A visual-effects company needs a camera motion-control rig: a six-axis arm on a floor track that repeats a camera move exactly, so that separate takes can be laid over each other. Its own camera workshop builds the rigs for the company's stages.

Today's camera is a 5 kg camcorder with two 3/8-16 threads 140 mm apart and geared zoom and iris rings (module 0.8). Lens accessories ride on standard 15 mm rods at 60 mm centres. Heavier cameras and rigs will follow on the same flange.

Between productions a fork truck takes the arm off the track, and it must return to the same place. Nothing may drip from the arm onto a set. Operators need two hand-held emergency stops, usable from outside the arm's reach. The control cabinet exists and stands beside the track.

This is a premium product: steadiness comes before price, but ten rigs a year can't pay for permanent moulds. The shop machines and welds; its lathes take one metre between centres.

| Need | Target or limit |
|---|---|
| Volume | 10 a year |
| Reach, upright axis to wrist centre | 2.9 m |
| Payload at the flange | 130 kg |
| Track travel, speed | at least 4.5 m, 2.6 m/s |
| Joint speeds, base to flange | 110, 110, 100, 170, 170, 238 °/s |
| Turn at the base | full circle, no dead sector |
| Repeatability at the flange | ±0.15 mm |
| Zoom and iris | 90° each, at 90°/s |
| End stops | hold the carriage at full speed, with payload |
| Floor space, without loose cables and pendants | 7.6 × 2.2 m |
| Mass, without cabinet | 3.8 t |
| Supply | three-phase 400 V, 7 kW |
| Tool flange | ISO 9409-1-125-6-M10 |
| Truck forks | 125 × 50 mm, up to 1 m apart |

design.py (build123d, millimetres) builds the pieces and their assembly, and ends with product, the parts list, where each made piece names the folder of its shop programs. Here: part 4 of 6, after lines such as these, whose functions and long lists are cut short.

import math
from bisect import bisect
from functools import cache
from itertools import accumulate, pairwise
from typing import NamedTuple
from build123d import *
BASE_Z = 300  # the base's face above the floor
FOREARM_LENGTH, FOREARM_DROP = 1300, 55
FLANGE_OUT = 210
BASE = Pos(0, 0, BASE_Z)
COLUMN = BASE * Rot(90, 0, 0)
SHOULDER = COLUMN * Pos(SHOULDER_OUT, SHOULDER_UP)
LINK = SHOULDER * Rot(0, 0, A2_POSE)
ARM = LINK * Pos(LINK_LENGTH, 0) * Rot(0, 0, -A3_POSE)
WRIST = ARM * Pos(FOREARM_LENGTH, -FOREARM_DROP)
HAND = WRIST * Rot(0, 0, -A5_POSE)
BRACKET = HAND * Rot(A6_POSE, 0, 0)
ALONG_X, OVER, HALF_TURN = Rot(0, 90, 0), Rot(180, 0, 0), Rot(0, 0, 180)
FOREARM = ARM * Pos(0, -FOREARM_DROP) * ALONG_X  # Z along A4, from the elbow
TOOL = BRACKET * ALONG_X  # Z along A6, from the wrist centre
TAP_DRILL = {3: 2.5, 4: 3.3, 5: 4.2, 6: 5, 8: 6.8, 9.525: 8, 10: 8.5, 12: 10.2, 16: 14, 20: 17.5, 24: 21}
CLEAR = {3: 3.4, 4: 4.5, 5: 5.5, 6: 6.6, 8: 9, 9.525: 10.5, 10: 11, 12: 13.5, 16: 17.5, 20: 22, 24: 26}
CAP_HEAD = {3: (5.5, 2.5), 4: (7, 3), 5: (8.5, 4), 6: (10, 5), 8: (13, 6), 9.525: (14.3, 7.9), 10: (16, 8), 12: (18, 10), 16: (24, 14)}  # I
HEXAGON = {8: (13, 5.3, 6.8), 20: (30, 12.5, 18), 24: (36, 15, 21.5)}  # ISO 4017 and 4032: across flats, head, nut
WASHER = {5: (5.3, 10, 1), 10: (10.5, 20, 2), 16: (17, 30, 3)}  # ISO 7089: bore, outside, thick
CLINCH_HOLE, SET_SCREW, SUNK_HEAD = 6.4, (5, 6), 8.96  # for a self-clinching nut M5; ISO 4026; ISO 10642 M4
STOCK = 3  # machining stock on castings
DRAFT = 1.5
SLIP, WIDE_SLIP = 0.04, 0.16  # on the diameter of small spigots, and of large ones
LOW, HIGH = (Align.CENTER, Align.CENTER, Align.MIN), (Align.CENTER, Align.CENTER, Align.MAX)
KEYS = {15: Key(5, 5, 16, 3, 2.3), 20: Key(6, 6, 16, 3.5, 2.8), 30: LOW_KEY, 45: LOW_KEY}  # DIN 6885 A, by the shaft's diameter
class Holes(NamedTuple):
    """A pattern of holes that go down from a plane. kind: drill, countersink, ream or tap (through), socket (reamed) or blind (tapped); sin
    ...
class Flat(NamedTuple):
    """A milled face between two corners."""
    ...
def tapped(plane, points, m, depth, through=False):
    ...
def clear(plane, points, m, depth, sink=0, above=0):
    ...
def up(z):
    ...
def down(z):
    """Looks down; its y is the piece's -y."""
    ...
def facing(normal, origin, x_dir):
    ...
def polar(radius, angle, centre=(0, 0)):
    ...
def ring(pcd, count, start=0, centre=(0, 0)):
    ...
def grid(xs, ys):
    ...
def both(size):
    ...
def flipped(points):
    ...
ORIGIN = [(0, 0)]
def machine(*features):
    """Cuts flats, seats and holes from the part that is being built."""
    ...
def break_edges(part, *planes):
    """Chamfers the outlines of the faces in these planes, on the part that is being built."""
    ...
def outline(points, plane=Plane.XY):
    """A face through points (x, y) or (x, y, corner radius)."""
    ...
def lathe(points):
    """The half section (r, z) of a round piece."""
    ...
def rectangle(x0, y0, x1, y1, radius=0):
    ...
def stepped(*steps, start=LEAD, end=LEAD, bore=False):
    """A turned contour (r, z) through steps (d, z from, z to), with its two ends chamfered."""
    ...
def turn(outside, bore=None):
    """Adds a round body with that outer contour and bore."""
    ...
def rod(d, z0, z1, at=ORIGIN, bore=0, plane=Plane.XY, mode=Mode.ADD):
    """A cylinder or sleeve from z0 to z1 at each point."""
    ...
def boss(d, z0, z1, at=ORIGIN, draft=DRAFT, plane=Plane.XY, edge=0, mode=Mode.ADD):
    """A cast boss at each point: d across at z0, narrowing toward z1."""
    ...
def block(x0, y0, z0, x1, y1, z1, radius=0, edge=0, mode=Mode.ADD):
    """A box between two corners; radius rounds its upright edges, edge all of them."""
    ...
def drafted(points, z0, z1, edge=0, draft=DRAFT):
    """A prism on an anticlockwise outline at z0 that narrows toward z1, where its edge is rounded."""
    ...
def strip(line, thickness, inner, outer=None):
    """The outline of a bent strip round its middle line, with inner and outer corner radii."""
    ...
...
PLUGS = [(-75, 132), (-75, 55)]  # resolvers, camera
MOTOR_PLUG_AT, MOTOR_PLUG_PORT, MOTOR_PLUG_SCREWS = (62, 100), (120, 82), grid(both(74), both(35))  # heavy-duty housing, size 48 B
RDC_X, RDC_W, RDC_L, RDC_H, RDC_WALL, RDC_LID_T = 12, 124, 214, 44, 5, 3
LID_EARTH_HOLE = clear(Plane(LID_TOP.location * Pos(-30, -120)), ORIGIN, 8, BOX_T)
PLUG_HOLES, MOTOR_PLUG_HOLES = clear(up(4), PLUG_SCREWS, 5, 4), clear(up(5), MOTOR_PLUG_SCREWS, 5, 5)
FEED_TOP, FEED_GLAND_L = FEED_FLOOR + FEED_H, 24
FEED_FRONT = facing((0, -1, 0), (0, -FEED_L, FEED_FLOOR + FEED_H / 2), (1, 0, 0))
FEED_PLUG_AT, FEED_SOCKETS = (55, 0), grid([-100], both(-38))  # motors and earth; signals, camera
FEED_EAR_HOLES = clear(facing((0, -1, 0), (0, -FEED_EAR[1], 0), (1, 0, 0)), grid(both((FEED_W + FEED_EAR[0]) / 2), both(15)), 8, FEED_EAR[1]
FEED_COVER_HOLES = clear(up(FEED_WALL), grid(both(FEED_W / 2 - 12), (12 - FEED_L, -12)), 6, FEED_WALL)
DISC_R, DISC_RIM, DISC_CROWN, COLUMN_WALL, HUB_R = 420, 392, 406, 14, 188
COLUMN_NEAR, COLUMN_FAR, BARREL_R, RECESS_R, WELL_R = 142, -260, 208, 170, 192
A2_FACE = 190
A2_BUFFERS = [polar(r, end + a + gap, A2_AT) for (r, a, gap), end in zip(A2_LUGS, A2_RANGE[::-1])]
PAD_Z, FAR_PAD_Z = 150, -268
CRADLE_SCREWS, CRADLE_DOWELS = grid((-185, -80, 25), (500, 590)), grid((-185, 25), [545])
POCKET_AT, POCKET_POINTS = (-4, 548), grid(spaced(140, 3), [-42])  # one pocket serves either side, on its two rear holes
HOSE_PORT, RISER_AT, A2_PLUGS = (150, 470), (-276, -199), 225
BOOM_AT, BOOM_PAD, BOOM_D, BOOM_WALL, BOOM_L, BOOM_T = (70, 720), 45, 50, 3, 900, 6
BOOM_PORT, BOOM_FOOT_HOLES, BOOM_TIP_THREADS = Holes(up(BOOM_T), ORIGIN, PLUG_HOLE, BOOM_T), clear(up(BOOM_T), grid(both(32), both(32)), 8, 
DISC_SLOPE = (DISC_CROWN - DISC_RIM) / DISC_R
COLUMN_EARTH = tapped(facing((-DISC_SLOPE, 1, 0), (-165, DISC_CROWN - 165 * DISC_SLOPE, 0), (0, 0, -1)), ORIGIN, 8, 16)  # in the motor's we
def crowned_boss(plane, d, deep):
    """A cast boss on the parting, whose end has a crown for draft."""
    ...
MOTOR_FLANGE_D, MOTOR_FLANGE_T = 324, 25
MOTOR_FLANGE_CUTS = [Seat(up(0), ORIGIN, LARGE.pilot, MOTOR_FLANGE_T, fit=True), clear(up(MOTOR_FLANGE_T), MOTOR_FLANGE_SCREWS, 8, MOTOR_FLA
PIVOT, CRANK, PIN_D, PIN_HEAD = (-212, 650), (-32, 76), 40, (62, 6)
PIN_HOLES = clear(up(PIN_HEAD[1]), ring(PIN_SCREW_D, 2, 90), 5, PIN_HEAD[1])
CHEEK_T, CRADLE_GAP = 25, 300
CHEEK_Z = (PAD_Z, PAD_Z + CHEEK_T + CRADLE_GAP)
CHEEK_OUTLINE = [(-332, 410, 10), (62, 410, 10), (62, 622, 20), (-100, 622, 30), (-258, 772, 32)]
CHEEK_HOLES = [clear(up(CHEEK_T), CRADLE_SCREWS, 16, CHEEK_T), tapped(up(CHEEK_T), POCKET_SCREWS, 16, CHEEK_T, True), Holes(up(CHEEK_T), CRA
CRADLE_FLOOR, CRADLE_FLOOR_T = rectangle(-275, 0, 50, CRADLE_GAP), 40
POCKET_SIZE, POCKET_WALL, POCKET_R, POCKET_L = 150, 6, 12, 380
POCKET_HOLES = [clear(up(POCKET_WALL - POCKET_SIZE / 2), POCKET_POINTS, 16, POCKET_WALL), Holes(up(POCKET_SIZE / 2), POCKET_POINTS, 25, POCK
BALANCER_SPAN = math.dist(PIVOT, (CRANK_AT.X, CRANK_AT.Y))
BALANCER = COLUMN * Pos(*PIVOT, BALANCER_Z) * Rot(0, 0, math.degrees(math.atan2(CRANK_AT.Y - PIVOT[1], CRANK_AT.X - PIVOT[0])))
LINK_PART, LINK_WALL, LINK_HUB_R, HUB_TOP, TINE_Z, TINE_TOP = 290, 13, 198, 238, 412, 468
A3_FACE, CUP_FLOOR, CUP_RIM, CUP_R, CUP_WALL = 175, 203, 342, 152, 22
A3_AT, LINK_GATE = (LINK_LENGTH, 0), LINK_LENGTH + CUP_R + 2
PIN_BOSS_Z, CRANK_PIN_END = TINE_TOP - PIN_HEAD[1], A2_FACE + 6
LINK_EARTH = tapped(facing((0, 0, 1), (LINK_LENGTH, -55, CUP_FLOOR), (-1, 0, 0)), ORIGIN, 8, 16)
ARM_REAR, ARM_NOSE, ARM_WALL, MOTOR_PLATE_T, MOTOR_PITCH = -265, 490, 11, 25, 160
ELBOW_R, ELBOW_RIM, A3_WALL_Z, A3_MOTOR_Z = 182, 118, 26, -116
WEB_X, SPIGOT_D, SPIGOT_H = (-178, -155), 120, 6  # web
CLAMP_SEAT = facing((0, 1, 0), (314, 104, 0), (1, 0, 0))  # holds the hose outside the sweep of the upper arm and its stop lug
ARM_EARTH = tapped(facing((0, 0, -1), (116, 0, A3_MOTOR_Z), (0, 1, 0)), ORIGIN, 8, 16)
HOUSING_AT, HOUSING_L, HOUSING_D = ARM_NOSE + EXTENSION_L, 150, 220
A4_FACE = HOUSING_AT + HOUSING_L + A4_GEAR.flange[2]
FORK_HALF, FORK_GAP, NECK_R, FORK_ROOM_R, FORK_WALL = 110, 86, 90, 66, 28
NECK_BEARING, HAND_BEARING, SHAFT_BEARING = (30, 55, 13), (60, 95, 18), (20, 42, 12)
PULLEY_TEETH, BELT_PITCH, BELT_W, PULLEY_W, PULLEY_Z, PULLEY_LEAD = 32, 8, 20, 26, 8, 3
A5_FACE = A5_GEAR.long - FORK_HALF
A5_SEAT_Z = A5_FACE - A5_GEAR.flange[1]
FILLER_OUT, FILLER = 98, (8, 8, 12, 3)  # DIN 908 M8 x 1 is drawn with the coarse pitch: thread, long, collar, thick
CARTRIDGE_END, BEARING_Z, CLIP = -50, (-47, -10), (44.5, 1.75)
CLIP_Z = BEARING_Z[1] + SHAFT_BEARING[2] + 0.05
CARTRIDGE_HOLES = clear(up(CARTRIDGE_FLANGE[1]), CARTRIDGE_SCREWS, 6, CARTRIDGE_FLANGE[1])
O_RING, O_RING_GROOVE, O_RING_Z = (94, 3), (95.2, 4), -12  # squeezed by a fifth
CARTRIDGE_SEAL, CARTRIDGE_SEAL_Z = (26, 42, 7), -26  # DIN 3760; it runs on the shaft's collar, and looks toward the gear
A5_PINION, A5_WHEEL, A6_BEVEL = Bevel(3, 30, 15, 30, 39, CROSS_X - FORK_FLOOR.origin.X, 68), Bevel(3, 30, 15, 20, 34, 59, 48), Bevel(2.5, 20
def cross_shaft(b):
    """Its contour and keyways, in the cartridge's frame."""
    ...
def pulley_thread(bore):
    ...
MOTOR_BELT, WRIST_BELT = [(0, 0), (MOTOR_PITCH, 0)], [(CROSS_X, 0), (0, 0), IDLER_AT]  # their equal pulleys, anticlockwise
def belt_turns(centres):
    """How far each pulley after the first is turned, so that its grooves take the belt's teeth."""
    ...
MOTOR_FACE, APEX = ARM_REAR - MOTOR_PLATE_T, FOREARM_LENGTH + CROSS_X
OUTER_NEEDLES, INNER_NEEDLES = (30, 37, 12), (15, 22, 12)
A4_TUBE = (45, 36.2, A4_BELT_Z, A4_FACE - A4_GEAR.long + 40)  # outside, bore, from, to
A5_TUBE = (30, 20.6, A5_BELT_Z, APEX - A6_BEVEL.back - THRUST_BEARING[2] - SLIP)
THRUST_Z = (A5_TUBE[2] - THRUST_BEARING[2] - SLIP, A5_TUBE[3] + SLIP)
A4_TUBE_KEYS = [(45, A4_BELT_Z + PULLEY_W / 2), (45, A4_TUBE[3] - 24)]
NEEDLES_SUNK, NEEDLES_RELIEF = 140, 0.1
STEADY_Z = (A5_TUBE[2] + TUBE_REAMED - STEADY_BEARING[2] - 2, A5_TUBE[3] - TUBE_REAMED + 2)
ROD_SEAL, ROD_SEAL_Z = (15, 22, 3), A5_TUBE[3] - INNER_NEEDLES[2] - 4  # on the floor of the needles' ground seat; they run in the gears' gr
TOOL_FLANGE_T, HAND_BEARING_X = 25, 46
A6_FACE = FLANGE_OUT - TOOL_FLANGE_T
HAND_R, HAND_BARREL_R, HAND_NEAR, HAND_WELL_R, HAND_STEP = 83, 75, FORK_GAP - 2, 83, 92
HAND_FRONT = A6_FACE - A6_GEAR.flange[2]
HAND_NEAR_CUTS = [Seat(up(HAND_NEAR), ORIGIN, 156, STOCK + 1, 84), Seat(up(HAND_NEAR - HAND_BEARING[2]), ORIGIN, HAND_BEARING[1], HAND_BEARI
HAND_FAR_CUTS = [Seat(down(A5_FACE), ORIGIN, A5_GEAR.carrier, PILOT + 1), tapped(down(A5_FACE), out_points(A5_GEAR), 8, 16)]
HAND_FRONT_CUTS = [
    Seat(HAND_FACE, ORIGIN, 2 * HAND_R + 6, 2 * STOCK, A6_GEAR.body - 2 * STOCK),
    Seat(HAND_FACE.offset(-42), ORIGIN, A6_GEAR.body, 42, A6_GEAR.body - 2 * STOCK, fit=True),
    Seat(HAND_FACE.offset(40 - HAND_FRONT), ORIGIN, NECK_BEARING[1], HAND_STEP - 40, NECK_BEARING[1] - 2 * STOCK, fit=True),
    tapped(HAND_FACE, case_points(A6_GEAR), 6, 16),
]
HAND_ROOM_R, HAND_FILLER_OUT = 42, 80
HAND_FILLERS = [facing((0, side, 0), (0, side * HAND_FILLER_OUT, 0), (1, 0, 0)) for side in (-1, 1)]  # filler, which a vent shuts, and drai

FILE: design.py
HAND_FILLER_HOLES = [holes for plane in HAND_FILLERS for holes in (Holes(plane, ORIGIN, TAP_DRILL[FILLER[0]], HAND_FILLER_OUT - HAND_ROOM_R + 1), tapped(plane, ORIGIN, FILLER[0], 12))]


@cache
def hand_skin():
    with BuildPart() as skin:
        boss(2 * HAND_BARREL_R, 0, HAND_NEAR + STOCK)
        boss(2 * HAND_BARREL_R, 0, A5_FACE - PILOT, edge=3)
        add(Solid.revolve(lathe([(0, 10), (66, 10), (73, 70, 60), (HAND_R, 100, 25), (HAND_R, HAND_FRONT + STOCK), (0, HAND_FRONT + STOCK)]), 360, Axis.Z).moved(ALONG_X))
        add(gauge_pad(*A5_PAD))
        for plane in HAND_FILLERS:
            crowned_boss(plane, 20, 14)
        boss(2 * HAND_WELL_R + 3, -100, A5_FACE - PILOT, mode=Mode.SUBTRACT)
    return skin.part


@cache
def hand_core():
    r = A6_GEAR.body / 2 - STOCK
    with BuildPart() as core:
        revolve(lathe([(0, -31), (32, -31, 4), (34, -23), (HAND_ROOM_R, -23, 4), (HAND_ROOM_R, HAND_NEAR + STOCK), (HAND_ROOM_R - 1, HAND_NEAR + 32), (0, HAND_NEAR + 32)]), Axis.Z)
        add(Solid.revolve(lathe([(0, 10), (NECK_BEARING[1] / 2 - STOCK, 10), (NECK_BEARING[1] / 2 - STOCK, HAND_STEP), (r, HAND_STEP, 12), (r, HAND_FRONT + 50), (0, HAND_FRONT + 52)]), 360, Axis.Z).moved(ALONG_X))
        rod(58, 5, 41, plane=Plane.YZ)
    return core.part


def make_swing_housing():
    with BuildPart() as hand:
        add(hand_skin())
        add(hand_core(), mode=Mode.SUBTRACT)
        machine(*HAND_NEAR_CUTS, *HAND_FAR_CUTS, *HAND_FRONT_CUTS, *HAND_FILLER_HOLES, A5_HOLDER_THREADS, A6_HOLDER_THREADS)
    return hand.part


# Tool flange to ISO 9409-1-125-6-M10; z = 0 lies on the A6 carrier.
FLANGE_D, FLANGE_THROUGH, FLANGE_CENTRE, FLANGE_SCREWS, FLANGE_PIN = 160, 40, (80, 8), ring(125, 6, 30), [(62.5, 0)]
FLANGE_OUTSIDE = stepped((FLANGE_D, -PILOT, TOOL_FLANGE_T))
FLANGE_BORE = stepped((A6_GEAR.carrier, -PILOT, 0), (FLANGE_THROUGH, 0, TOOL_FLANGE_T - FLANGE_CENTRE[1]), (FLANGE_CENTRE[0], TOOL_FLANGE_T - FLANGE_CENTRE[1], TOOL_FLANGE_T), bore=True)
FLANGE_HOLES = [clear(up(TOOL_FLANGE_T), out_points(A6_GEAR), 8, TOOL_FLANGE_T, 17), tapped(up(TOOL_FLANGE_T), FLANGE_SCREWS, 10, 16), Holes(up(TOOL_FLANGE_T), FLANGE_PIN, 10, 13, "socket")]
ADAPTER_T, BRACKET_T, BRACKET_W = 25, 50, 60
BRACKET_SCREWS = grid(both(12), both(45))
ADAPTER_OUTSIDE = stepped((FLANGE_CENTRE[0] - SLIP, -6, 0), (FLANGE_D + 6, 0, ADAPTER_T))
ADAPTER_HOLES = [clear(up(ADAPTER_T), FLANGE_SCREWS, 10, ADAPTER_T, 11), tapped(up(ADAPTER_T), BRACKET_SCREWS, 8, ADAPTER_T, True), Holes(up(ADAPTER_T), FLANGE_PIN, 10.02, ADAPTER_T, "ream")]


def make_tool_flange():
    with BuildPart() as flange:
        turn(FLANGE_OUTSIDE, FLANGE_BORE)
        machine(*FLANGE_HOLES, A6_NOTCH)
    return flange.part


def make_camera_adapter():
    with BuildPart() as adapter:
        turn(ADAPTER_OUTSIDE)
        machine(*ADAPTER_HOLES)
    return adapter.part


# ---------------------------------------------------------------- mastering gauges
# In the pose as drawn, each axis has a sprung pin over a hardened insert in the next link. A probe on the cartridge pushes the pin down;
# as the axis creeps past, the pin rides up the insert's rim, and through a V that lies across its way. Both slope by 30 degrees or less.
GAUGE_THREAD, GAUGE_PIN, GAUGE_GAP, GAUGE_TIP = (10, 15), 4, 2.5, 0.3
NOTCH_HOLE, NOTCH_DEEP, NOTCH_V, NOTCH_V_DEEP = 4, 7, 120, 0.8
NOTCH_HEAD, NOTCH_CROWN, NOTCH_LAND, NOTCH_H = 10, 6, 0.2, 1.2
NOTCH_RELIEF = (3.4, 1)  # an undercut lets the head lie flat
NOTCH_INSERT = [*stepped((NOTCH_HOLE - SLIP, 1 - NOTCH_DEEP, 0), (NOTCH_HEAD, 0, NOTCH_LAND), start=0.4, end=0), (NOTCH_CROWN / 2, NOTCH_H)]
LONG_GAUGE, SHORT_GAUGE = 72, 19  # from the cartridge's shoulder to the insert's seat
GAUGE_BLOCK, BLOCK_GAUGE_X, GAUGE_PAD_W = (26, 40, 20), 16, 50
GAUGE_BLOCK_HOLES = [clear(facing((1, 0, 0), (GAUGE_BLOCK[0] - BLOCK_GAUGE_X, 0, -7), (0, 1, 0)), grid(both(13), [0]), 5, GAUGE_BLOCK[0]), tapped(up(0), ORIGIN, GAUGE_THREAD[0], GAUGE_BLOCK[2], True)]
GAUGE_BAR, GAUGE_BAR_X, BAR_CHANNEL = (20, 16), (-94, 10), (12, 1)  # it rides a round housing on the channel's edges
GAUGE_BAR_CHANNEL = Flat(down(BAR_CHANNEL[1] - GAUGE_BAR[1]), (GAUGE_BAR_X[0], -BAR_CHANNEL[0] / 2), (GAUGE_BAR_X[1], BAR_CHANNEL[0] / 2), BAR_CHANNEL[1])
GAUGE_BAR_HOLES = [clear(up(0), grid((-84, -66), [0]), 5, GAUGE_BAR[1]), tapped(up(0), ORIGIN, GAUGE_THREAD[0], GAUGE_BAR[1], True)]
A1_GAUGE_R, A1_GAUGE_ANGLE, A2_GAUGE_AT, A4_GAUGE_X, A6_GAUGE_X, A6_GAUGE_ANGLE = 280, -38, (212, -20), -331, 196, 45
A3_PAD = (Pos(*A3_AT, LINK_PART) * Rot(0, 0, 45), CUP_R - 16, 161, A3_FACE - LINK_PART)  # where, from and to which radius, how deep
A5_PAD = (HALF_TURN, HAND_BARREL_R - 15, 78, -44)


def gauge_pad(place, inner, outer, deep):
    return drafted(rectangle(inner, -GAUGE_PAD_W / 2, outer, GAUGE_PAD_W / 2, 3), 0, deep).moved(place)


def on_pad(pad, z):
    """A gauge's shoulder at that depth, in a block that lies on the pad's drafted face."""
    place, _, outer, _ = pad
    return Plane(place * Pos(outer, 0) * Rot(0, DRAFT, 0) * Pos(BLOCK_GAUGE_X, 0, z))


def on_bar(radius):
    """How far a gauge's shoulder lies from the axis of the housing that its bar rides."""
    return math.sqrt(radius**2 - BAR_CHANNEL[0] ** 2 / 4) + GAUGE_BAR[1]


# Each in the frame of the link that carries it; the pin points down.
GAUGES = {
    "A1": Plane(Rot(0, A1_GAUGE_ANGLE, 0) * facing((DISC_SLOPE, 1, 0), (A1_GAUGE_R, DISC_CROWN - A1_GAUGE_R * DISC_SLOPE, 0), (0, 0, 1)).location),
    "A2": Plane((*A2_GAUGE_AT, COLUMN_NEAR + LONG_GAUGE)),
    "A3": on_pad(A3_PAD, ELBOW_RIM + LONG_GAUGE - LINK_PART),
    "A4": facing((1, 0, 0), (on_bar(HOUSING_D / 2), 0, FOREARM_LENGTH + A4_GAUGE_X - HOUSING_AT), (0, 0, 1)),
    "A5": on_pad(A5_PAD, LONG_GAUGE - FORK_GAP),
    "A6": Plane(Rot(A6_GAUGE_ANGLE, 0, 0) * Pos(A6_GAUGE_X, 0, on_bar(HAND_R))),
}


def under(axis, reach, own, other):
    """The point that a gauge feels, in the next link's frame."""
    return (other.inverse() * own * GAUGES[axis].offset(-reach).location).position


def notch(plane, at, deep=NOTCH_DEEP, kind="socket"):
    p = plane.to_local_coords(at)
    return Holes(plane, [(p.X, p.Y)], NOTCH_HOLE, deep, kind)


def holder_threads(axis, holes):
    """Under the screws of a block or a bar."""
    return tapped(Plane(GAUGES[axis].location * holes.plane.offset(0.5 - holes.depth).location), holes.points, 5, 12)


A1_GAUGE_THREAD = tapped(GAUGES["A1"], ORIGIN, GAUGE_THREAD[0], COLUMN_WALL + 3, True)
A2_GAUGE_THREAD = tapped(down(A2_FACE + 5), flipped([A2_GAUGE_AT]), GAUGE_THREAD[0], GAUGES["A2"].origin.Z - A2_FACE - 5, True)
A3_HOLDER_THREADS, A5_HOLDER_THREADS = (holder_threads(axis, GAUGE_BLOCK_HOLES[0]) for axis in ("A3", "A5"))
A4_HOLDER_THREADS, A6_HOLDER_THREADS = (holder_threads(axis, GAUGE_BAR_HOLES[0]) for axis in ("A4", "A6"))
A1_NOTCH = notch(up(round(GAUGES["A1"].origin.Y - LONG_GAUGE)), under("A1", LONG_GAUGE, COLUMN, BASE))
A2_NOTCH = notch(up(COLUMN_NEAR), under("A2", LONG_GAUGE, LINK, COLUMN))
A3_NOTCH = notch(up(ELBOW_RIM), under("A3", LONG_GAUGE, LINK, ARM))
A4_NOTCH = notch(down(SHORT_GAUGE - round(on_bar(HOUSING_D / 2))), Vector(A4_GAUGE_X, 0))
A5_NOTCH = notch(down(A5_SEAT_Z), under("A5", LONG_GAUGE, HAND, WRIST), -A5_SEAT_Z - FORK_GAP, "ream")  # reamed through from the reducer's seat
A6_NOTCH = Holes(Plane((TOOL * Pos(0, 0, A6_FACE)).inverse() * HAND * GAUGES["A6"].offset(FLANGE_D / 2 - on_bar(HAND_R)).location), ORIGIN, NOTCH_HOLE, NOTCH_DEEP, "socket")


def make_gauge_cartridge(reach):
    """Its shoulder lies on z = 0. The spring round the pin is left out."""
    m, thread = GAUGE_THREAD
    with BuildPart() as gauge:
        extrude(outline(ring(14 / math.cos(math.pi / 6), 6)), 5)
        turn(stepped((m - 2, min(6 - reach, -thread - 0.5), -thread), (m, -thread, 0), (12, 0, 14), start=0.3))
        rod(GAUGE_PIN + SLIP, -reach, 14, mode=Mode.SUBTRACT)
    return gauge.part


def make_gauge_pin(reach):
    with BuildPart() as pin:
        turn([(GAUGE_TIP, GAUGE_GAP - reach), (GAUGE_PIN / 2, GAUGE_GAP + GAUGE_PIN / 2 - GAUGE_TIP - reach), (GAUGE_PIN / 2, 12)])
    return pin.part


def make_notch_insert():
    """Its head lies on z = 0, and the pin crosses it along x."""
    half = NOTCH_V_DEEP * math.tan(math.radians(NOTCH_V / 2))
    with BuildPart() as insert:
        turn(NOTCH_INSERT)
        rod(NOTCH_HOLE, -NOTCH_RELIEF[1], 0, bore=NOTCH_RELIEF[0], mode=Mode.SUBTRACT)
        extrude(outline([(-half, NOTCH_H), (0, NOTCH_H - NOTCH_V_DEEP), (half, NOTCH_H)], Plane.XZ), NOTCH_HEAD, both=True, mode=Mode.SUBTRACT)
    return insert.part


def make_gauge_block():
    deep, wide, high = GAUGE_BLOCK
    with BuildPart() as holder:
        block(-BLOCK_GAUGE_X, -wide / 2, -high, deep - BLOCK_GAUGE_X, wide / 2, 0)
        machine(*GAUGE_BLOCK_HOLES)
    return holder.part


def make_gauge_bar():
    (wide, high), (x0, x1) = GAUGE_BAR, GAUGE_BAR_X
    with BuildPart() as holder:
        block(x0, -wide / 2, -high, x1, wide / 2, 0)
        machine(GAUGE_BAR_CHANNEL, *GAUGE_BAR_HOLES)
    return holder.part


# ---------------------------------------------------------------- camera: the bracket lies in the plane z = 0 of its frame
BRACKET_TOP, BRACKET_FOOT = FLANGE_OUT + ADAPTER_T + BRACKET_W / 2, 930
BRACKET_LINE = [(BRACKET_TOP, 78), (BRACKET_TOP, -205), (BRACKET_TOP + 180, -292), (BRACKET_FOOT - 180, -292), (BRACKET_FOOT, -205), (BRACKET_FOOT, 78)]
BRACKET_OUTLINE = [(x, y, radius or 1) for x, y, radius in strip(BRACKET_LINE, BRACKET_W, 14, 24)]  # the rounds at its two ends
BRACKET_HOLES = [clear(facing((1, 0, 0), (x + BRACKET_W / 2, 0, 0), (0, 0, -1)), BRACKET_SCREWS, 8, BRACKET_W) for x in (BRACKET_TOP, BRACKET_FOOT)]
CAMERA_TILT, CAMERA_PAN, WEDGE_H, WEDGE_L = 26, 9, 34, 130
WEDGE = BRACKET * facing((-1, 0, 0), (BRACKET_FOOT - BRACKET_W / 2, 0, 0), (0, 0, 1)).location  # x forward, z up
WEDGE_SLOPE = Plane(Pos(0, 0, WEDGE_H) * Rot(0, CAMERA_TILT, 0) * Rot(0, 0, CAMERA_PAN))
WEDGE_OUTLINE = [*grid(both(BRACKET_T / 2), [0]), *((x, WEDGE_H - x * math.tan(math.radians(CAMERA_TILT))) for x in both(-BRACKET_T / 2))]
WEDGE_SCREWS = grid(both(12), both(18))
WEDGE_THREADS = [tapped(down(0), BRACKET_SCREWS, 8, 17), tapped(WEDGE_SLOPE, WEDGE_SCREWS, 6, 13)]
CAMERA_PLATE_T, CAMERA_PLATE_OUTLINE = 12, rectangle(-110, -55, 150, 55, 10)
CAMERA_PLATE = WEDGE * WEDGE_SLOPE.location
CAMERA = CAMERA_PLATE * Pos(0, 0, CAMERA_PLATE_T)
CAMERA_SCREWS, ROD_BLOCK_X, ROD_BLOCK_SCREWS = grid(both(70), [0]), 135, grid([0], both(12))
CAMERA_PLATE_HOLES = [clear(up(CAMERA_PLATE_T), WEDGE_SCREWS, 6, CAMERA_PLATE_T, 6.5), clear(down(0), CAMERA_SCREWS, 9.525, CAMERA_PLATE_T), clear(down(0), [(ROD_BLOCK_X, y) for _, y in ROD_BLOCK_SCREWS], 6, CAMERA_PLATE_T)]
ROD_D15, ROD_CENTRES, ROD_Z, ROD_X, ROD_BLOCK = 15, 60, 14, (120, 262), (25, 90, 30)  # 15 mm light-weight support
LENS_Z = ROD_Z + 85
ROD_BLOCK_FRONT = facing((1, 0, 0), (ROD_BLOCK[0] / 2, 0, ROD_Z), (0, 1, 0))
ROD_BLOCK_HOLES = [Holes(ROD_BLOCK_FRONT, grid(both(ROD_CENTRES / 2), [0]), ROD_D15 - 1, ROD_BLOCK[0], "ream"), tapped(down(0), ROD_BLOCK_SCREWS, 6, 16)]
LENS_MODULE, RING_TEETH, LENS_PINION_TEETH, LENS_D, LENS_RING_W = 0.8, 160, 50, 116, 12
LENS_RINGS = {"zoom": (222, 1), "iris": (186, -1)}  # where each lies, and on which side its motor stands
LENS_MOTOR_ANGLE = -22.5
LENS_MOTOR_AT = polar(LENS_MODULE * (RING_TEETH + LENS_PINION_TEETH) / 2, LENS_MOTOR_ANGLE)
CAMERA_THREADS, CAMERA_SCREW_L = tapped(down(0), CAMERA_SCREWS, 9.525, 7), CAMERA_PLATE_T + 4.5  # ISO 1222
HOOD_X = (268, 335)
MIC = Pos(95, -95, 304) * Rot(0, 0, -40) * Rot(0, -10, 0) * ALONG_X


def make_camera_bracket():
    with BuildPart() as bracket:
        extrude(outline(BRACKET_OUTLINE), BRACKET_T / 2, both=True)
        break_edges(bracket, up(BRACKET_T / 2), down(-BRACKET_T / 2))
        machine(*BRACKET_HOLES)
    return bracket.part


def make_camera_wedge():
    with BuildPart() as wedge:
        extrude(outline(WEDGE_OUTLINE, Plane.XZ), WEDGE_L / 2, both=True)
        machine(*WEDGE_THREADS)
    return wedge.part


def make_camera_plate():
    return plate(CAMERA_PLATE_OUTLINE, CAMERA_PLATE_T, *CAMERA_PLATE_HOLES)


def make_rod_block():
    with BuildPart() as part:
        Box(*ROD_BLOCK, align=LOW)
        machine(*ROD_BLOCK_HOLES)
    return part.part


ROD_SHOULDER, ROD_BORE = ROD_BLOCK_X + ROD_BLOCK[0] / 2, 10
SUPPORT_ROD = stepped((ROD_BLOCK_HOLES[0].d - SLIP, ROD_X[0], ROD_SHOULDER), (ROD_D15, ROD_SHOULDER, ROD_X[1]), end=0)


def make_support_rod():
    with BuildPart() as part:
        turn(SUPPORT_ROD, stepped((ROD_BORE, *ROD_X), start=0, end=0))
    return part.part


GLASS_D = 80


def make_camcorder():
    on_lens, (x0, x1) = [(0, LENS_Z)], HOOD_X
    with BuildPart() as camera:
        block(-105, -80, 0, 118, 80, 170, edge=24)
        block(-70, -125, 35, 100, -75, 150, edge=18)  # hand grip
        block(-40, 76, 35, 90, 96, 140, edge=7)  # folded screen
        block(-135, -52, 25, -100, 52, 125, edge=10)  # battery
        extrude(outline(strip([(-60, 160), (-40, 212), (120, 212), (95, 160)], 26, 8), Plane.XZ), 19, both=True)  # handle
        block(85, -48, 186, 190, 48, 246, edge=12)
        rod(56, 60, 175, [(72, 232)], plane=Plane.YZ)  # viewfinder
        rod(22, -190, -80, [(125, 232)], plane=Plane.XZ)
        extrude(outline(strip([(-30, 215), (-95, 235), (-95, 304)], 22, 6), Plane.YZ.offset(83)), 24)  # microphone holder
        rod(42, -25, 45, plane=Plane(MIC))
        rod(LENS_D + 14, 110, 172, on_lens, plane=Plane.YZ)
        rod(LENS_D, 172, x0, on_lens, plane=Plane.YZ)
        for x, _ in LENS_RINGS.values():
            for edge in (x - 4.05, x + LENS_RING_W + 0.05):
                rod(LENS_D + 5, edge, edge + 4, on_lens, plane=Plane.YZ)
        hood = lambda x, w, h, r: outline(rectangle(-w, LENS_Z - h, w, LENS_Z + h, r), Plane.YZ.offset(x)).outer_wire()
        add(Solid.make_loft([hood(x0, 72, 68, 50), hood(x1, 94, 90, 34)], ruled=True))
        add(Solid.make_loft([hood(x1 - 22, 68, 62, 24), hood(x1, 86, 82, 28)], ruled=True), mode=Mode.SUBTRACT)
        add(Solid.extrude(Face(hood(x0 + 6, 50, 42, 5)), (50, 0, 0)), mode=Mode.SUBTRACT)
        rod(GLASS_D, x0, x0 + 4, on_lens, plane=Plane.YZ, mode=Mode.SUBTRACT)
        rod(GLASS_D - 4, x0 + 4, x0 + 7, on_lens, plane=Plane.YZ, mode=Mode.SUBTRACT)
        machine(CAMERA_THREADS)
    return camera.part


def make_front_lens():
    with BuildPart() as glass:
        rod(GLASS_D, HOOD_X[0], HOOD_X[0] + 4, [(0, LENS_Z)], plane=Plane.YZ)
    return glass.part


def make_windscreen():
    with BuildPart() as foam:
        add(Solid.revolve(lathe([(0, 45), (20, 45), (20, 28), (56, 28, 24), (56, 300, 48), (0, 300)]), 360, Axis.Z).moved(MIC))
        rod(42, -105, -50, [(0, 165)], plane=Plane(MIC * Plane.YZ.location))
    return foam.part


def make_lens_ring():
    with BuildPart() as gear:
        extrude(outline(spur(LENS_MODULE, RING_TEETH, 0.1, steps=1)), LENS_RING_W)
        rod(LENS_D + 0.1, 0, LENS_RING_W, mode=Mode.SUBTRACT)
    return gear.part


# A lens motor's pinion turns about Z; its clamp reaches the rod at (x, y) in the same frame.
LENS_CLAMP = (ROD_CENTRES / 2 - LENS_MOTOR_AT[0], ROD_Z - LENS_Z - LENS_MOTOR_AT[1])


def make_lens_motor():
    with BuildPart() as motor:
        block(-11, -20, -30, 29, 62, -4, 8)
        extrude(outline(strip([(0, 0), LENS_CLAMP], 16, 0), up(-24)), 14)
        rod(25, -24, -10, [LENS_CLAMP])
        rod(ROD_D15, -30, 0, [LENS_CLAMP], mode=Mode.SUBTRACT)
        rod(8.06, -26, 0, mode=Mode.SUBTRACT)
        rod(12, -22, -16, mode=Mode.SUBTRACT)
    return motor.part


def make_lens_pinion():
    with BuildPart() as pinion:
        extrude(outline(spur(LENS_MODULE, LENS_PINION_TEETH, 0.1, 180 / LENS_PINION_TEETH, 2)), LENS_RING_W - 4)
        rod(8, -25, 0)
        rod(11, -21.95, -16.05)
    return pinion.part


# ---------------------------------------------------------------- fasteners
def make_cap_screw(m, length):
    head, key = CAP_HEAD[m]
    with BuildPart() as screw:
        revolve(lathe([(0, -length), (m / 2 - 0.6, -length), (m / 2, 0.6 - length), (m / 2, 0), (head / 2, 0), (head / 2, m * 0.9), (head * 0.44, m), (0, m)]), Axis.Z)
        extrude(outline(ring(key / math.cos(math.pi / 6), 6), up(m * 0.45)), m, mode=Mode.SUBTRACT)
    return screw.part


def hexagon(m, height):
    extrude(outline(ring(HEXAGON[m][0] / math.cos(math.pi / 6), 6)), height)


def make_hexagon_bolt(m, length):
    with BuildPart() as bolt:
        hexagon(m, HEXAGON[m][1])
        turn(stepped((m, -length, 0), start=0.6, end=0))
    return bolt.part


def make_nut(m):
    with BuildPart() as nut:
        hexagon(m, HEXAGON[m][2])
        rod(m, 0, m, mode=Mode.SUBTRACT)
    return nut.part


def make_dowel(d, length):
    with BuildPart() as pin:
        turn(stepped((d, 0, length), start=d / 10, end=d / 10))
    return pin.part


def make_countersunk_screw(m, length):
    with BuildPart() as screw:
        turn([(m / 2 - 0.6, -length), (m / 2, 0.6 - length), (m / 2, (m - SUNK_HEAD) / 2), (SUNK_HEAD / 2, 0)])
        extrude(outline(ring(0.6 * m / math.cos(math.pi / 6), 6)), -0.4 * m, mode=Mode.SUBTRACT)
    return screw.part


def make_set_screw(m, length):
    with BuildPart() as screw:
        turn(stepped((m, -length, 0), start=0.6, end=0))
        extrude(outline(ring(m / 2 / math.cos(math.pi / 6), 6)), -0.39 * length, mode=Mode.SUBTRACT)
    return screw.part


def make_washer(m):
    bore, outside, thick = WASHER[m]
    with BuildPart() as washer:
        rod(outside, 0, thick, bore=bore)
    return washer.part


def make_clinch_nut():
    with BuildPart() as nut:
        rod(8.7, 0, 2, bore=5)
        rod(CLINCH_HOLE, -0.9, 0, bore=5)
    return nut.part


def make_locating_pin():
    """Its shoulder lies on z = 0."""
    with BuildPart() as pin:
        turn(stepped((PIN_SHANK - SLIP, -18, 0), (20 - SLIP, 0, 25), start=1, end=2))
    return pin.part


def make_diamond_pin():
    """Its head is relieved toward x, where the round pin stands."""
    with BuildPart() as pin:
        add(make_locating_pin())
        for side in both(1):
            extrude(outline([(side * x, y) for x, y in ((0.5, -12), (12, -12), (12, 12), (0.5, 12), (6.5, 0))]), 26, dir=(0, 0, 1), mode=Mode.SUBTRACT)
    return pin.part


# ---------------------------------------------------------------- assembly: every copy is placed at its step, on its body
COPIES, JOINS = {}, []
WORLD = Location()
A1_SEAT, A2_SEAT, A3_SEAT = BASE * Pos(0, 0, A1_Z), SHOULDER * Pos(0, 0, A2_FACE), ARM * Pos(0, 0, A3_FACE)
A4_SEAT, A5_SEAT, A6_SEAT = FOREARM * Pos(0, 0, A4_FACE), WRIST * Pos(0, 0, A5_FACE), HAND * ALONG_X * Pos(0, 0, A6_FACE)

GEARBOX = Pos(*DRIVE_AT, GEARBOX_Z)
MOTORS = {
    "Track": GEARBOX * Pos(0, 0, GEARBOX_H) * HALF_TURN * OVER,
    "A1": A1_SEAT * Pos(0, 0, A1_SPIGOT[1]) * HALF_TURN * OVER,
    "A2": A2_SEAT * Pos(0, 0, -A2_GEAR.long - MOTOR_FLANGE_T) * Rot(0, 0, A2_PLUGS),
    "A3": ARM * Pos(0, 0, A3_MOTOR_Z) * Rot(0, 0, 90),
    **{axis: FOREARM * Pos(0, y, MOTOR_FACE) for axis, y in (("A4", MOTOR_PITCH), ("A5", -MOTOR_PITCH), ("A6", 0))},
}
SIDES = {"A5": WRIST * OVER * Pos(0, 0, FORK_HALF), "A6": WRIST * Pos(0, 0, FORK_HALF)}
DRIVEN_TURN, IDLER_TURN = belt_turns(WRIST_BELT)
CONNECTOR_BOX = BASE * Pos(BOX_X, 0, SHELF_Z)
CONVERTER = CONNECTOR_BOX * LID_TOP.location * Pos(RDC_X, 0)
STOP_BOXES = [Pos(x, CROSS_Y[0] - 400) for x in both(740)]  # laid down; in use they are carried outside the arm's reach
SWITCHES = [Pos(x, y, CARRIAGE_Z) for x, y in SWITCH_AT]
TRACK_EARTH = Pos(0, SECTION_Y[0], CROSS_TOP + TRAY_T) * Rot(0, 0, -90)  # each screw bonds sheet and frame, whose faces are left bare there
BASE_EARTH = BASE * Pos(*EARTH_AT, SHELF_Z + BOX_T)
LID_EARTH = CONNECTOR_BOX * LID_EARTH_HOLE.plane.offset(-BOX_T).location * OVER
LINK_EARTHS = {"column": COLUMN * COLUMN_EARTH.plane.location, "upper arm": LINK * LINK_EARTH.plane.location, "forearm": ARM * ARM_EARTH.plane.location}
FEED_BOX = Pos(0, CROSS_Y[0] - CROSS_SIZE / 2, CROSS_Z)
FEED_PLUG, *FEED_PLUGS = (FEED_BOX * FEED_FRONT.location * Pos(x, y) for x, y in (FEED_PLUG_AT, *FEED_SOCKETS))
BOOM = COLUMN * Pos(*BOOM_AT, FAR_PAD_Z) * OVER
CAMERA_PLUG = BOOM * Pos(0, 0, BOOM_L + 2 * BOOM_T)
MOTOR_PLUG, *BASE_PLUGS = (CONNECTOR_BOX * LID_FRONT.location * Pos(x, y) * Rot(0, 0, turned) for (x, y), turned in zip((MOTOR_PLUG_AT, *PLUGS), (0, -90, 0)))
TWIN_CLAMP = Pos(*TWIN_CLAMP_AT, CARRIAGE_Z + SKIM)
HARNESS_CLAMP = ARM * CLAMP_SEAT.location
RINGS = {name: CAMERA * Pos(x + LENS_RING_W * (side < 0), 0, LENS_Z) * Rot(0, 0, 90 - 90 * side) * Plane.YZ.location for name, (x, side) in LENS_RINGS.items()}


def point(frame, x=0, y=0, z=0):
    return [round(v, 3) for v in (frame * Pos(x, y, z)).position]


def way(frame, x=0, y=0, z=1):
    return [round(v, 6) for v in (frame * Pos(x, y, z)).position - frame.position]


def put(name, body, *places):
    """Places copies of a piece, and gives their names."""
    copies = COPIES.setdefault(name, [])
    copies += [(body, place) for place in places]
    return [f"{name}-{k + 1}" for k in range(len(copies) - len(places), len(copies))]


def at(name):
    return [place for _, place in COPIES[name]]


def step(copies, frame=WORLD, *moves):
    """The copies leave their place by these moves in that frame; a number is a move along its z."""
    moves = [Vector(m if isinstance(m, tuple) else (0, 0, m)) for m in moves]
    if len(moves) == 1:
        return {"put": copies, "from": way(frame, *moves[0].normalized()), "travel": moves[0].length}
    return {"put": copies, "path": [way(frame, *m) for m in moves]} if moves else {"put": copies}


def group(name, steps, frame, *moves):
    return [{"group": name, "steps": steps}, step([f"@{name}"], frame, *moves)]


def mouths(holes, *frames):
    return [frame * holes.plane.location * Pos(x, y, -holes.sink) for frame in frames for x, y in holes.points]


def screws(holes, length, body, *frames, travel=None):
    """The step that puts a screw into each of the holes, in each frame. One that clamps less than 1.5 diameters stretches too little to stay tight, and is locked."""
    m, places = min(CLEAR, key=lambda m: abs(CLEAR[m] - holes.d)), mouths(holes, *frames)
    name = "Camera screw" if m == 9.525 else f"Cap screw M{m}x{length}" + " with thread lock" * (holes.depth - holes.sink < 1.5 * m)
    return step(put(name, body, *places), places[0], travel or length + holes.sink + 5)


def floor_screws(holes, length, *frames):
    """M16, on washers."""
    return [step(put("Washer M16", "track", *mouths(holes, *frames)), WORLD, 20), screws(holes._replace(plane=holes.plane.offset(WASHER[16][2])), length, "track", *frames)]


def with_nuts(name, body, frame, *patterns):
    """The steps that press self-clinching nuts into a piece of sheet. The sheet flows into an undercut of each, which is left out."""
    sheet = put(name, body, frame)
    backs = [[mouth * Pos(0, 0, -holes.depth) * OVER for mouth in mouths(holes, frame)] for holes in patterns]
    return [step(sheet), *[step(join("press", put("Clinch nut M5", body, *places), *sheet), places[0], 10) for places in backs]]


def set_screw(body, hub, thread, bore):
    """Its tip bears on the shaft."""
    m, length = SET_SCREW
    place = hub * thread.plane.location * Pos(0, 0, thread.plane.origin.X + bore / 2 + length)
    return step(put(f"Set screw M{m}x{length} with thread lock", body, place), place, thread.depth + 4)


def join(how, copies, other):
    JOINS.extend([copy, other, how] for copy in copies)
    return copies


def motor(axis, body):
    size, frame = "Large" if axis in ("Track", "A1", "A2", "A3") else "Small", MOTORS[axis]
    fixed = [copy for part in ("case", "stator", "bearings", "brake", "resolver") for copy in put(f"{size} motor {part}", body, frame)]
    rotor = put(f"{size} motor rotor", f"{axis} rotor", frame)
    return step(fixed + rotor, frame, -450), screws(motor_holes(LARGE if size == "Large" else SMALL), 35 if size == "Large" else 30, body, frame, travel=350)


def reducer(axis, case, carrier, shaft):
    """case, carrier and shaft: each a body and a place."""
    return [copy for part, where in (("case", case), ("bearings", case), ("carrier", carrier), ("discs", carrier), ("input", shaft)) for copy in put(f"{axis} reducer {part}", *where)]


def bearing(name, inner, outer, place):
    return put(f"{name} inner ring", inner, place), put(f"{name} outer ring", outer, place)


def key_name(d):
    return "Key {}x{}x{}".format(*KEYS[d])


def key(body, shaft, seat, *onward):
    d, z = seat
    return step(put(key_name(d), body, shaft * Pos(d / 2, 0, z)), shaft, (8, 0, 0), *onward)


def pulley(body, shaft, bore, z, move, turned=False):
    """A pulley from z on along a shaft, with its key and set screw; its flange lies at z, unless it is turned."""
    place = shaft * Pos(0, 0, z) * (Pos(0, 0, PULLEY_W) * OVER if turned else WORLD)
    return [key(body, shaft, (bore, z + PULLEY_W / 2)), step(put(f"Pulley {bore}", body, place), shaft, move), set_screw(body, place, pulley_thread(bore), bore)]


def buffers(body, plane, points, frame):
    places = [frame * plane.location * Pos(x, y, -BUFFER_SOCKET) for x, y in points]
    sleeves = put("Buffer sleeve", body, *places)
    tyres = [join("glue", put("Buffer", body, place), sleeve)[0] for place, sleeve in zip(places, sleeves)]
    return [step(sleeves, places[0], 60), step(tyres, places[0], 60), screws(BUFFER_HOLE, 55, body, *places)]


def cable_bush(name, body, place, wall):
    return step(join("press", put(name, body, place), wall), place, CABLE_BUSHES[name][2] + 5)


def earth_lug(body, place=None):
    place = LINK_EARTHS[body] if place is None else place
    return [step(put("Earth lug", body, place), place, 20), screws(EARTH_LUG_HOLE, 16, body, place)]


def gauge(axis, body, link):
    """A cartridge, and the block or bar that holds it where the link itself can't."""
    place, reach, steps = link * GAUGES[axis].location, SHORT_GAUGE if axis in ("A4", "A6") else LONG_GAUGE, []
    if axis in ("A3", "A5"):
        steps = [step(put("Gauge block", body, place), place, (20, 0, 0)), screws(GAUGE_BLOCK_HOLES[0], 35, body, place)]
    if axis in ("A4", "A6"):
        steps = [step(put("Gauge bar", body, place), place, 20), screws(GAUGE_BAR_HOLES[0], 25, body, place)]
    way_in = (LINK, 95, (-600, -110, 0)) if axis == "A2" else (place, reach + 5)  # A2's goes in by the upper arm's mouth
    return [*steps, step(put(f"Gauge cartridge {reach}", body, place) + put(f"Gauge pin {reach}", body, place), *way_in)]


def notch_insert(body, seat, joint, link):
    """It is turned so that its V lies across the way of the pin, which runs round that joint."""
    across = Plane(joint).z_dir.cross(seat.position - joint.position)
    place = facing(Plane(seat).z_dir, seat.position, across).location
    return step(join("glue", put("Notch insert", body, place), link), place, 15)


def track_steps():
    ends = [Pos(0, TRACK_MID) * Rot(0, 0, a) * Pos(0, BAYS * BAY / 2) for a in (180, 0)]
    sides = lambda x, y, z: [Pos(0, y) * Rot(0, 0, a) * Pos(x, 0, z) for a in (0, 180)]
    feet = {y: sides(FOOT_X, y, FLOOR_T) for y in CROSS_Y}
    posts = [end * facing((0, -1, 0), (x, POST_T, BEAM_Z - BEAM_H / 2), (1, 0, 0)).location for end in ends for x in both(BEAM_X)]
    absorbers = [post * Pos(0, POST_BUFFER_Z, POST_T) for post in posts]
    members = put("End member", "track", Pos(0, CROSS_Y[0], CROSS_Z)) + put("Cross member", "track", *[Pos(0, y, CROSS_Z) for y in CROSS_Y[1:]])
    frame = [step(members)]
    frame.append(step([copy for member, y in zip(members, CROSS_Y) for copy in join("weld", put("Clamp foot" if y == TRACK_MID else "Foot", "track", *feet[y]), member)], WORLD, -60))
    for k, y in enumerate(SECTION_Y):
        lengths = put("Track beam", "track", *[side * Rot(0, 0, 90) for side in sides(BEAM_X, y, BEAM_Z)]) + put("Rack bar", "track", Pos(RACK_BAR_X, y, CROSS_TOP) * Rot(0, 0, 90))
        for member in members[2 * k : 2 * k + 3]:
            join("weld", lengths, member)
        for length, last in zip(lengths, frame[-1]["put"] if k else ()):
            join("weld", [length], last)
        frame.append(step(lengths, WORLD, 200))
    for k, y in enumerate(SECTION_Y):
        strips = put("Rail strip", "track", *[side * Rot(0, 0, 90) for side in sides(STRIP_X, y, BEAM_Z + BEAM_H / 2)])
        frame.append(step([join("weld", [strip], f"Track beam-{2 * k + n + 1}")[0] for n, strip in enumerate(strips)], WORLD, 100))
    frame.append(step([join("weld", put("End post", "track", post), f"Track beam-{k}")[0] for post, k in zip(posts, (1, 2, 6, 5))], WORLD, 300))
    floor = put("Floor frame", "track", *[Pos(0, y) for y in FRAME_Y]) + put("Middle plate", "track", Pos(0, TRACK_MID)) + put("End plate", "track", Pos(0, CROSS_Y[0]), Pos(0, CROSS_Y[-1]))
    plain_feet, risers = [foot for y in CROSS_Y if y != TRACK_MID for foot in feet[y]], sides(RISER_X, TRACK_MID + RISER_Y, FLOOR_T)
    levels = [foot * Pos(*holes.points[0]) for holes, some in ((FOOT_LEVEL, plain_feet), (CLAMP_FOOT_LEVEL, feet[TRACK_MID])) for foot in some]
    clamps = [riser * Pos(0, y, RISER_T) for riser in risers for y in CLAMP_Y]
    rails, rack = [Pos(x, RAIL_Y, RAIL_Z) for x in both(RAIL_X)], Pos(RACK_PITCH_X, TRACK_MID, RACK_Z)
    cams = [end * Pos(0, 0, CROSS_TOP) * Pos(CAM_X * side, 0) * HALF_TURN for end, side in zip(ends, (-1, 1))]
    reference, chain = Pos(REFERENCE_X, TRACK_MID, CROSS_TOP), Pos(CHAIN_X, CHAIN_START, CROSS_TOP + TRAY_T)
    trays, covers, lid = [Pos(0, y, CROSS_TOP) for y in SECTION_Y], [Pos(0, y, CROSS_TOP) for y in COVER_Y], Pos(0, FEED_Y, CROSS_TOP)
    return [
        step(floor),
        *group("frame", frame, WORLD, 400),
        step(put("Lock nut", "track", *[p * Pos(0, 0, FOOT_T) for p in levels]), WORLD, 60),
        step(put("Hexagon bolt M20x60", "track", *[p * Pos(0, 0, 60) for p in levels]), WORLD, 100),
        *floor_screws(FOOT_BOLT, 45, *plain_feet),
        *floor_screws(CLAMP_FOOT_BOLT, 45, *feet[TRACK_MID]),
        step(put("Clamp riser", "track", *risers), WORLD, 100),
        *floor_screws(RISER_BOLTS, 60, *risers),
        step(put("Toggle clamp", "track", *clamps) + put("Clamp grip", "track", *[c * CLAMP_HANDLE for c in clamps]), WORLD, 100),
        screws(CLAMP_HOLES, 16, "track", *clamps),
        step(put("Rail", "track", *rails), WORLD, 200),
        screws(RAIL_HOLES, 40, "track", *rails),
        *[step(put("Runner block", "carriage", *[Pos(x, y, RAIL_Z) for x in both(RAIL_X)]), WORLD, (0, CROSS_Y[0] + BLOCK_L / 2 + 15 - y, 0), 200) for y in both(BLOCK_Y)[::-1]],
        step(put("Rack", "track", rack), WORLD, 200),
        screws(RACK_HOLES, 45, "track", rack),
        step(put("Limit cam", "track", *cams) + put("Reference block", "track", reference), WORLD, 200),
        screws(CAM_HOLES, 40, "track", *cams, reference),
        *[s for k, tray in enumerate(trays) for s in group(f"tray {k + 1}", with_nuts("Cable tray", "track", tray, TRAY_NUTS, *[TRAY_FEED_NUTS] * (k == 0)), WORLD, 200)],
        step(put("Countersunk screw M4x12 with thread lock", "track", *mouths(TRAY_HOLES, *trays)), WORLD, 200),
        *earth_lug("track", TRACK_EARTH),
        step(put("Cable chain", "track", chain), WORLD, 200),
        screws(CHAIN_HOLES, 10, "track", chain, travel=200),
        step(put("Feed box", "track", FEED_BOX), WORLD, (0, -100, 0)),
        screws(FEED_EAR_HOLES, 16, "track", FEED_BOX, travel=300),
        step(put("Feed plug", "track", FEED_PLUG) + put("Round plug", "track", *FEED_PLUGS), FEED_PLUG, 50),
        screws(MOTOR_PLUG_HOLES, 10, "track", FEED_PLUG, travel=150),
        screws(PLUG_HOLES, 10, "track", *FEED_PLUGS, travel=60),
        step(put("Feed cover", "track", FEED_BOX * Pos(0, 0, FEED_TOP)), WORLD, 30),
        screws(FEED_COVER_HOLES, 16, "track", FEED_BOX * Pos(0, 0, FEED_TOP)),
        step(put("Tray cover", "track", *covers) + put("Feed lid", "track", lid), WORLD, 200),
        screws(COVER_HOLES, 8, "track", *covers),
        screws(FEED_HOLES, 8, "track", lid),
        step(put("Stop box", "track", *STOP_BOXES) + put("Stop button", "track", *[b * Pos(0, PENDANT_BUTTON_Y, PENDANT[2]) for b in STOP_BOXES]), WORLD, 100),
        *[s for pair in (absorbers[:2], absorbers[2:]) for s in (step(put("Track buffer", "track", *pair) + put("Buffer plunger", "track", *pair), pair[0], 200), screws(TRACK_BUFFER_HOLES, 35, "track", *pair, travel=150))],
    ]


def carriage_steps():
    carriage, drive, outrigger = Pos(0, 0, CARRIAGE_Z), Pos(*DRIVE_AT, BASE_Z), TWIN_CLAMP * Pos(0, 0, -OUTRIGGER_T)
    chain_end, duct_lid = carriage * CHAIN_END_FACE.location, carriage * Pos(0, 0, -DUCT_LID_T)
    underside = [
        step(put("Carriage", "carriage", carriage)),
        step(put("Chain driver", "carriage", carriage) + put("Track switch", "carriage", *SWITCHES), WORLD, -50),
        screws(DRIVER_HOLES, 16, "carriage", carriage, travel=120),
        step(put("Chain end", "carriage", chain_end), chain_end, 20),
        screws(CHAIN_END_HOLES, 8, "carriage", chain_end),
        screws(SWITCH_HOLES, 20, "carriage", *SWITCHES),
        step(put("Duct lid", "carriage", duct_lid), WORLD, -50),
        screws(DUCT_LID_HOLES, 10, "carriage", duct_lid),
        step(put("Cable outrigger", "carriage", outrigger), WORLD, -50),
        screws(OUTRIGGER_HOLES, 16, "carriage", outrigger),
        step(put("Twin clamp", "carriage", TWIN_CLAMP), WORLD, 50),
        screws(TWIN_CLAMP_HOLE, 35, "carriage", TWIN_CLAMP),
        step(put("P-clip band", "carriage", *P_CLIPS) + put("P-clip liner", "carriage", *P_CLIPS), WORLD, -50),
        screws(P_CLIP_HOLE, 10, "carriage", *P_CLIPS, travel=40),
        *[step(join("glue", put(name, "carriage", BASE * Pos(x, y) * Rot(0, 0, 45)), "Carriage-1"), WORLD, 60) for name, (x, y) in zip(("Locating pin", "Diamond pin"), FOOT_DOWELS)],
    ]
    return [
        *group("carriage", underside, WORLD, 300),
        screws(CARRIAGE_BLOCK_HOLES, 40, "carriage", carriage),
        step(put("Drive plate", "carriage", drive), WORLD, 100),
        screws(DRIVE_BOLTS, 50, "carriage", drive),
        step(put("Gearbox case", "carriage", GEARBOX) + put("Gearbox input", "Track rotor", GEARBOX * HALF_TURN) + put("Pinion", "pinion", GEARBOX), WORLD, 300),
        screws(GEARBOX_HOLES, 35, "carriage", GEARBOX, travel=130),
        *motor("Track", "carriage"),
    ]


def column_steps():
    flange, link_seat = A2_SEAT * Pos(0, 0, -A2_GEAR.long) * Rot(0, 0, 45) * OVER, LINK * Pos(0, 0, A2_FACE)
    cheeks = [COLUMN * Pos(0, 0, z) for z in CHEEK_Z]
    pockets = [COLUMN * Pos(*POCKET_AT, CHEEK_Z[1] + CHEEK_T + POCKET_SIZE / 2), COLUMN * Pos(*POCKET_AT, FAR_PAD_Z - POCKET_SIZE / 2) * HALF_TURN * OVER]
    cradle = [step(put("Cradle floor", "column", COLUMN * Pos(0, CHEEK_OUTLINE[0][1] + CRADLE_FLOOR_T, PAD_Z + CHEEK_T) * Rot(90, 0, 0)))]
    cradle += [step(join("weld", put("Cradle cheek", "column", cheek), "Cradle floor-1"), COLUMN, move) for cheek, move in zip(cheeks, both(50))]
    boom = [step(put("Boom tube", "column", BOOM * Pos(0, 0, BOOM_T)))]
    boom += [step(join("weld", put(name, "column", BOOM * Pos(0, 0, z)), "Boom tube-1"), BOOM, move) for name, z, move in (("Boom foot", 0, -20), ("Boom tip", BOOM_T + BOOM_L, 20))]
    column = [
        step(put("Column", "column", COLUMN)),
        cable_bush("Riser bush", "column", COLUMN * Pos(RISER_AT[0], DISC_RIM - COLUMN_WALL + 1, RISER_AT[1]) * Rot(90, 0, 0), "Column-1"),
        cable_bush("Hose bush", "column", COLUMN * Pos(*HOSE_PORT, COLUMN_NEAR), "Column-1"),
        *earth_lug("column"),
        *gauge("A1", "column", COLUMN),
        notch_insert("column", *mouths(A2_NOTCH, COLUMN), A2_SEAT, "Column-1"),
    ]
    pins = {"Pivot pin": ("column", COLUMN * Pos(*PIVOT, CHEEK_Z[1] + CHEEK_T)), "Crank pin": ("upper arm", LINK * Pos(*CRANK, PIN_BOSS_Z))}
    return [
        step(put("Base", "carriage", BASE)),
        step(reducer("A1", ("carriage", A1_SEAT), ("column", A1_SEAT), ("A1 rotor", A1_SEAT * HALF_TURN)), BASE, 200),
        screws(case_holes(A1_GEAR), 65, "carriage", A1_SEAT, travel=150),
        *buffers("carriage", up(STOP_POST_Z), STOP_POSTS, BASE),
        notch_insert("carriage", *mouths(A1_NOTCH, BASE), A1_SEAT, "Base-1"),
        cable_bush("Deck bush", "carriage", BASE * Pos(*DECK_HOLE, DECK), "Base-1"),
        step(put("Trailing ring", "trailing ring", BASE * Pos(0, 0, RING_Z)), BASE, 100),
        step(put("A1 chain lower run", "carriage", BASE) + put("A1 chain upper run", "column", BASE), BASE, 300),
        screws(LOOP_START_HOLES, 16, "carriage", BASE, travel=250),
        *group("column", column, BASE, 200),
        screws(carrier_holes(A1_GEAR), 160, "column", A1_SEAT, travel=400),
        screws(LOOP_END_HOLES, 16, "column", BASE, travel=120),
        *[s for half in (BASE, BASE * HALF_TURN) for s in (step(put("Base band", "carriage", half), half, (0, 450, 0)), *[screws(holes._replace(above=0), 12, "carriage", half) for holes in BAND_HOLES])],
        *motor("A1", "column"),
        step(reducer("A2", ("column", A2_SEAT), ("upper arm", link_seat), ("A2 rotor", A2_SEAT * Rot(0, 0, A2_PLUGS))), COLUMN, 400),
        screws(case_holes(A2_GEAR), 60, "column", A2_SEAT, travel=200),
        *buffers("column", up(PAD_Z), A2_BUFFERS, COLUMN),
        *group("cradle", cradle, COLUMN, 400),
        step(join("press", put("Dowel 20x40", "column", *[cheeks[0] * Pos(x, y, -20) for x, y in CRADLE_DOWELS]), "Column-1"), COLUMN, 50),
        screws(CHEEK_HOLES[0], 45, "column", cheeks[0]),
        step(put("Upper arm", "upper arm", LINK), COLUMN, 400),
        screws(carrier_holes(A2_GEAR), 150, "upper arm", link_seat, travel=520),
        *earth_lug("upper arm"),
        *gauge("A2", "upper arm", LINK),
        *gauge("A3", "upper arm", LINK),
        step(put("Shoulder motor flange", "column", flange), flange, 400),
        screws(MOTOR_FLANGE_CUTS[1], 35, "column", flange, travel=400),
        *motor("A2", "column"),
        step(put("Balancer cylinder", "balancer", BALANCER) + put("Balancer rod", "balancer rod", BALANCER * Pos(BALANCER_SPAN, 0)), BALANCER, (0, 10, 0), (-900, 0, 0)),
        *[s for name, pin in pins.items() for s in (step(put(name, *pin), COLUMN, 400), screws(PIN_HOLES, 16, *pin))],
        *[s for pocket, points in zip(pockets, (POCKET_POINTS[:2], POCKET_POINTS[1:])) for s in (step(put("Fork pocket", "column", pocket), pocket, 100), screws(POCKET_HOLES[0]._replace(points=points), 25, "column", pocket, travel=200))],
        *group("boom", boom, BOOM, 50),
        screws(BOOM_FOOT_HOLES, 20, "column", BOOM),
        step(put("Round plug", "column", CAMERA_PLUG), CAMERA_PLUG, 50),
        screws(PLUG_HOLES, 10, "column", CAMERA_PLUG, travel=60),
    ]

def shaft_steps():
    """The three shafts of the wrist, one in another."""
    rod_frame, along = FOREARM * HALF_TURN, lambda z: FOREARM * Pos(0, 0, z)
    inner_tube, outer_tube = [step(put("A5 tube", "A5 shaft", FOREARM))], [step(put("A4 tube", "A4 shaft", FOREARM))]
    for z, move in zip(STEADY_Z, both(300)):
        inner, outer = bearing("Steady bearing", "A6 rotor", "A5 shaft", along(z))
        inner_tube.append(step(inner + join("glue", outer, "A5 tube-1"), FOREARM, move))
    inner_tube += [step(join("press", put(name, "A5 shaft", along(z)), "A5 tube-1"), FOREARM, 60) for name, z in (("Rod seal", ROD_SEAL_Z), ("Needle bearing 15", A5_TUBE[3] - INNER_NEEDLES[2]))]
    outer_tube += [step(join("press", put("Needle bearing 30", "A4 shaft", along(z)), "A4 tube-1"), FOREARM, move) for z, move in ((A4_TUBE[2], -30), (A4_TUBE[3] - NEEDLES_SUNK, 160))]
    steps = [step(put("A6 rod", "A6 rotor", rod_frame)), *group("inner tube", inner_tube, FOREARM, 1400), *group("outer tube", outer_tube, FOREARM, 1400)]
    steps += [step(put("Thrust bearing", "A6 rotor", along(THRUST_Z[0])), FOREARM, -40), step(join("press", put("Grip ring", "A6 rotor", along(THRUST_Z[0])), "A6 rod-1"), FOREARM, -40)]
    inner, outer = bearing("Tube bearing", "A4 shaft", "forearm", along(WEB_X[0]))
    steps += [step(join("press", inner, "A4 tube-1") + join("glue", outer, "Forearm housing-1"), FOREARM, -120), key("A4 shaft", FOREARM, A4_TUBE_KEYS[1])]
    join("glue", steps[-1]["put"], "A4 tube-1")  # this key goes in out of sight
    for axis, (d, _, z, _), angle in (("A4", A4_TUBE, 90), ("A5", A5_TUBE, -90)):
        steps += [*pulley(f"{axis} shaft", FOREARM, d, z, -100, turned=True), step(put("Motor belt", "forearm", along(z) * Rot(0, 0, angle)), FOREARM, -100)]
    return steps


def cartridge_steps(body, axis, gear, gear_name, frame, turned):
    """A cross shaft with its bearings and bevel gear in a cartridge."""
    shaft_frame, (_, seats) = frame * Rot(0, 0, turned), cross_shaft(gear)
    shaft, cartridge = put(f"{axis} cross shaft", body, shaft_frame), put("Bearing cartridge", "fork", frame)
    steps = [step(shaft), step(join("press", put("Cartridge seal", "fork", frame * Pos(0, 0, CARTRIDGE_SEAL_Z) * OVER), *cartridge), frame, 80)]
    for z, move in zip(BEARING_Z, both(80)):
        inner, outer = bearing("Shaft bearing", body, "fork", frame * Pos(0, 0, z))
        steps.append(step(join("press", inner, *shaft) + join("press", outer, *cartridge), frame, move))
    steps += [step(cartridge, frame, -120), step(put("Circlip", "fork", frame * Pos(0, 0, CLIP_Z)), frame, 50), step(join("press", put("O-ring", "fork", frame * Pos(0, 0, O_RING_Z)), *cartridge), frame, -90)]
    if gear is A5_WHEEL:
        steps.append(step(put("Wheel spacer", body, frame * Pos(0, 0, gear.back - FORK_HALF)), frame, -80))
    steps.append(key(body, shaft_frame, seats[0]))
    steps.append(step(join("glue", put(gear_name, body, shaft_frame * Pos(0, 0, -FORK_HALF)), *shaft), frame, -80))
    return [*group(body, steps, frame, 150), screws(CARTRIDGE_HOLES, 16, "fork", frame)]
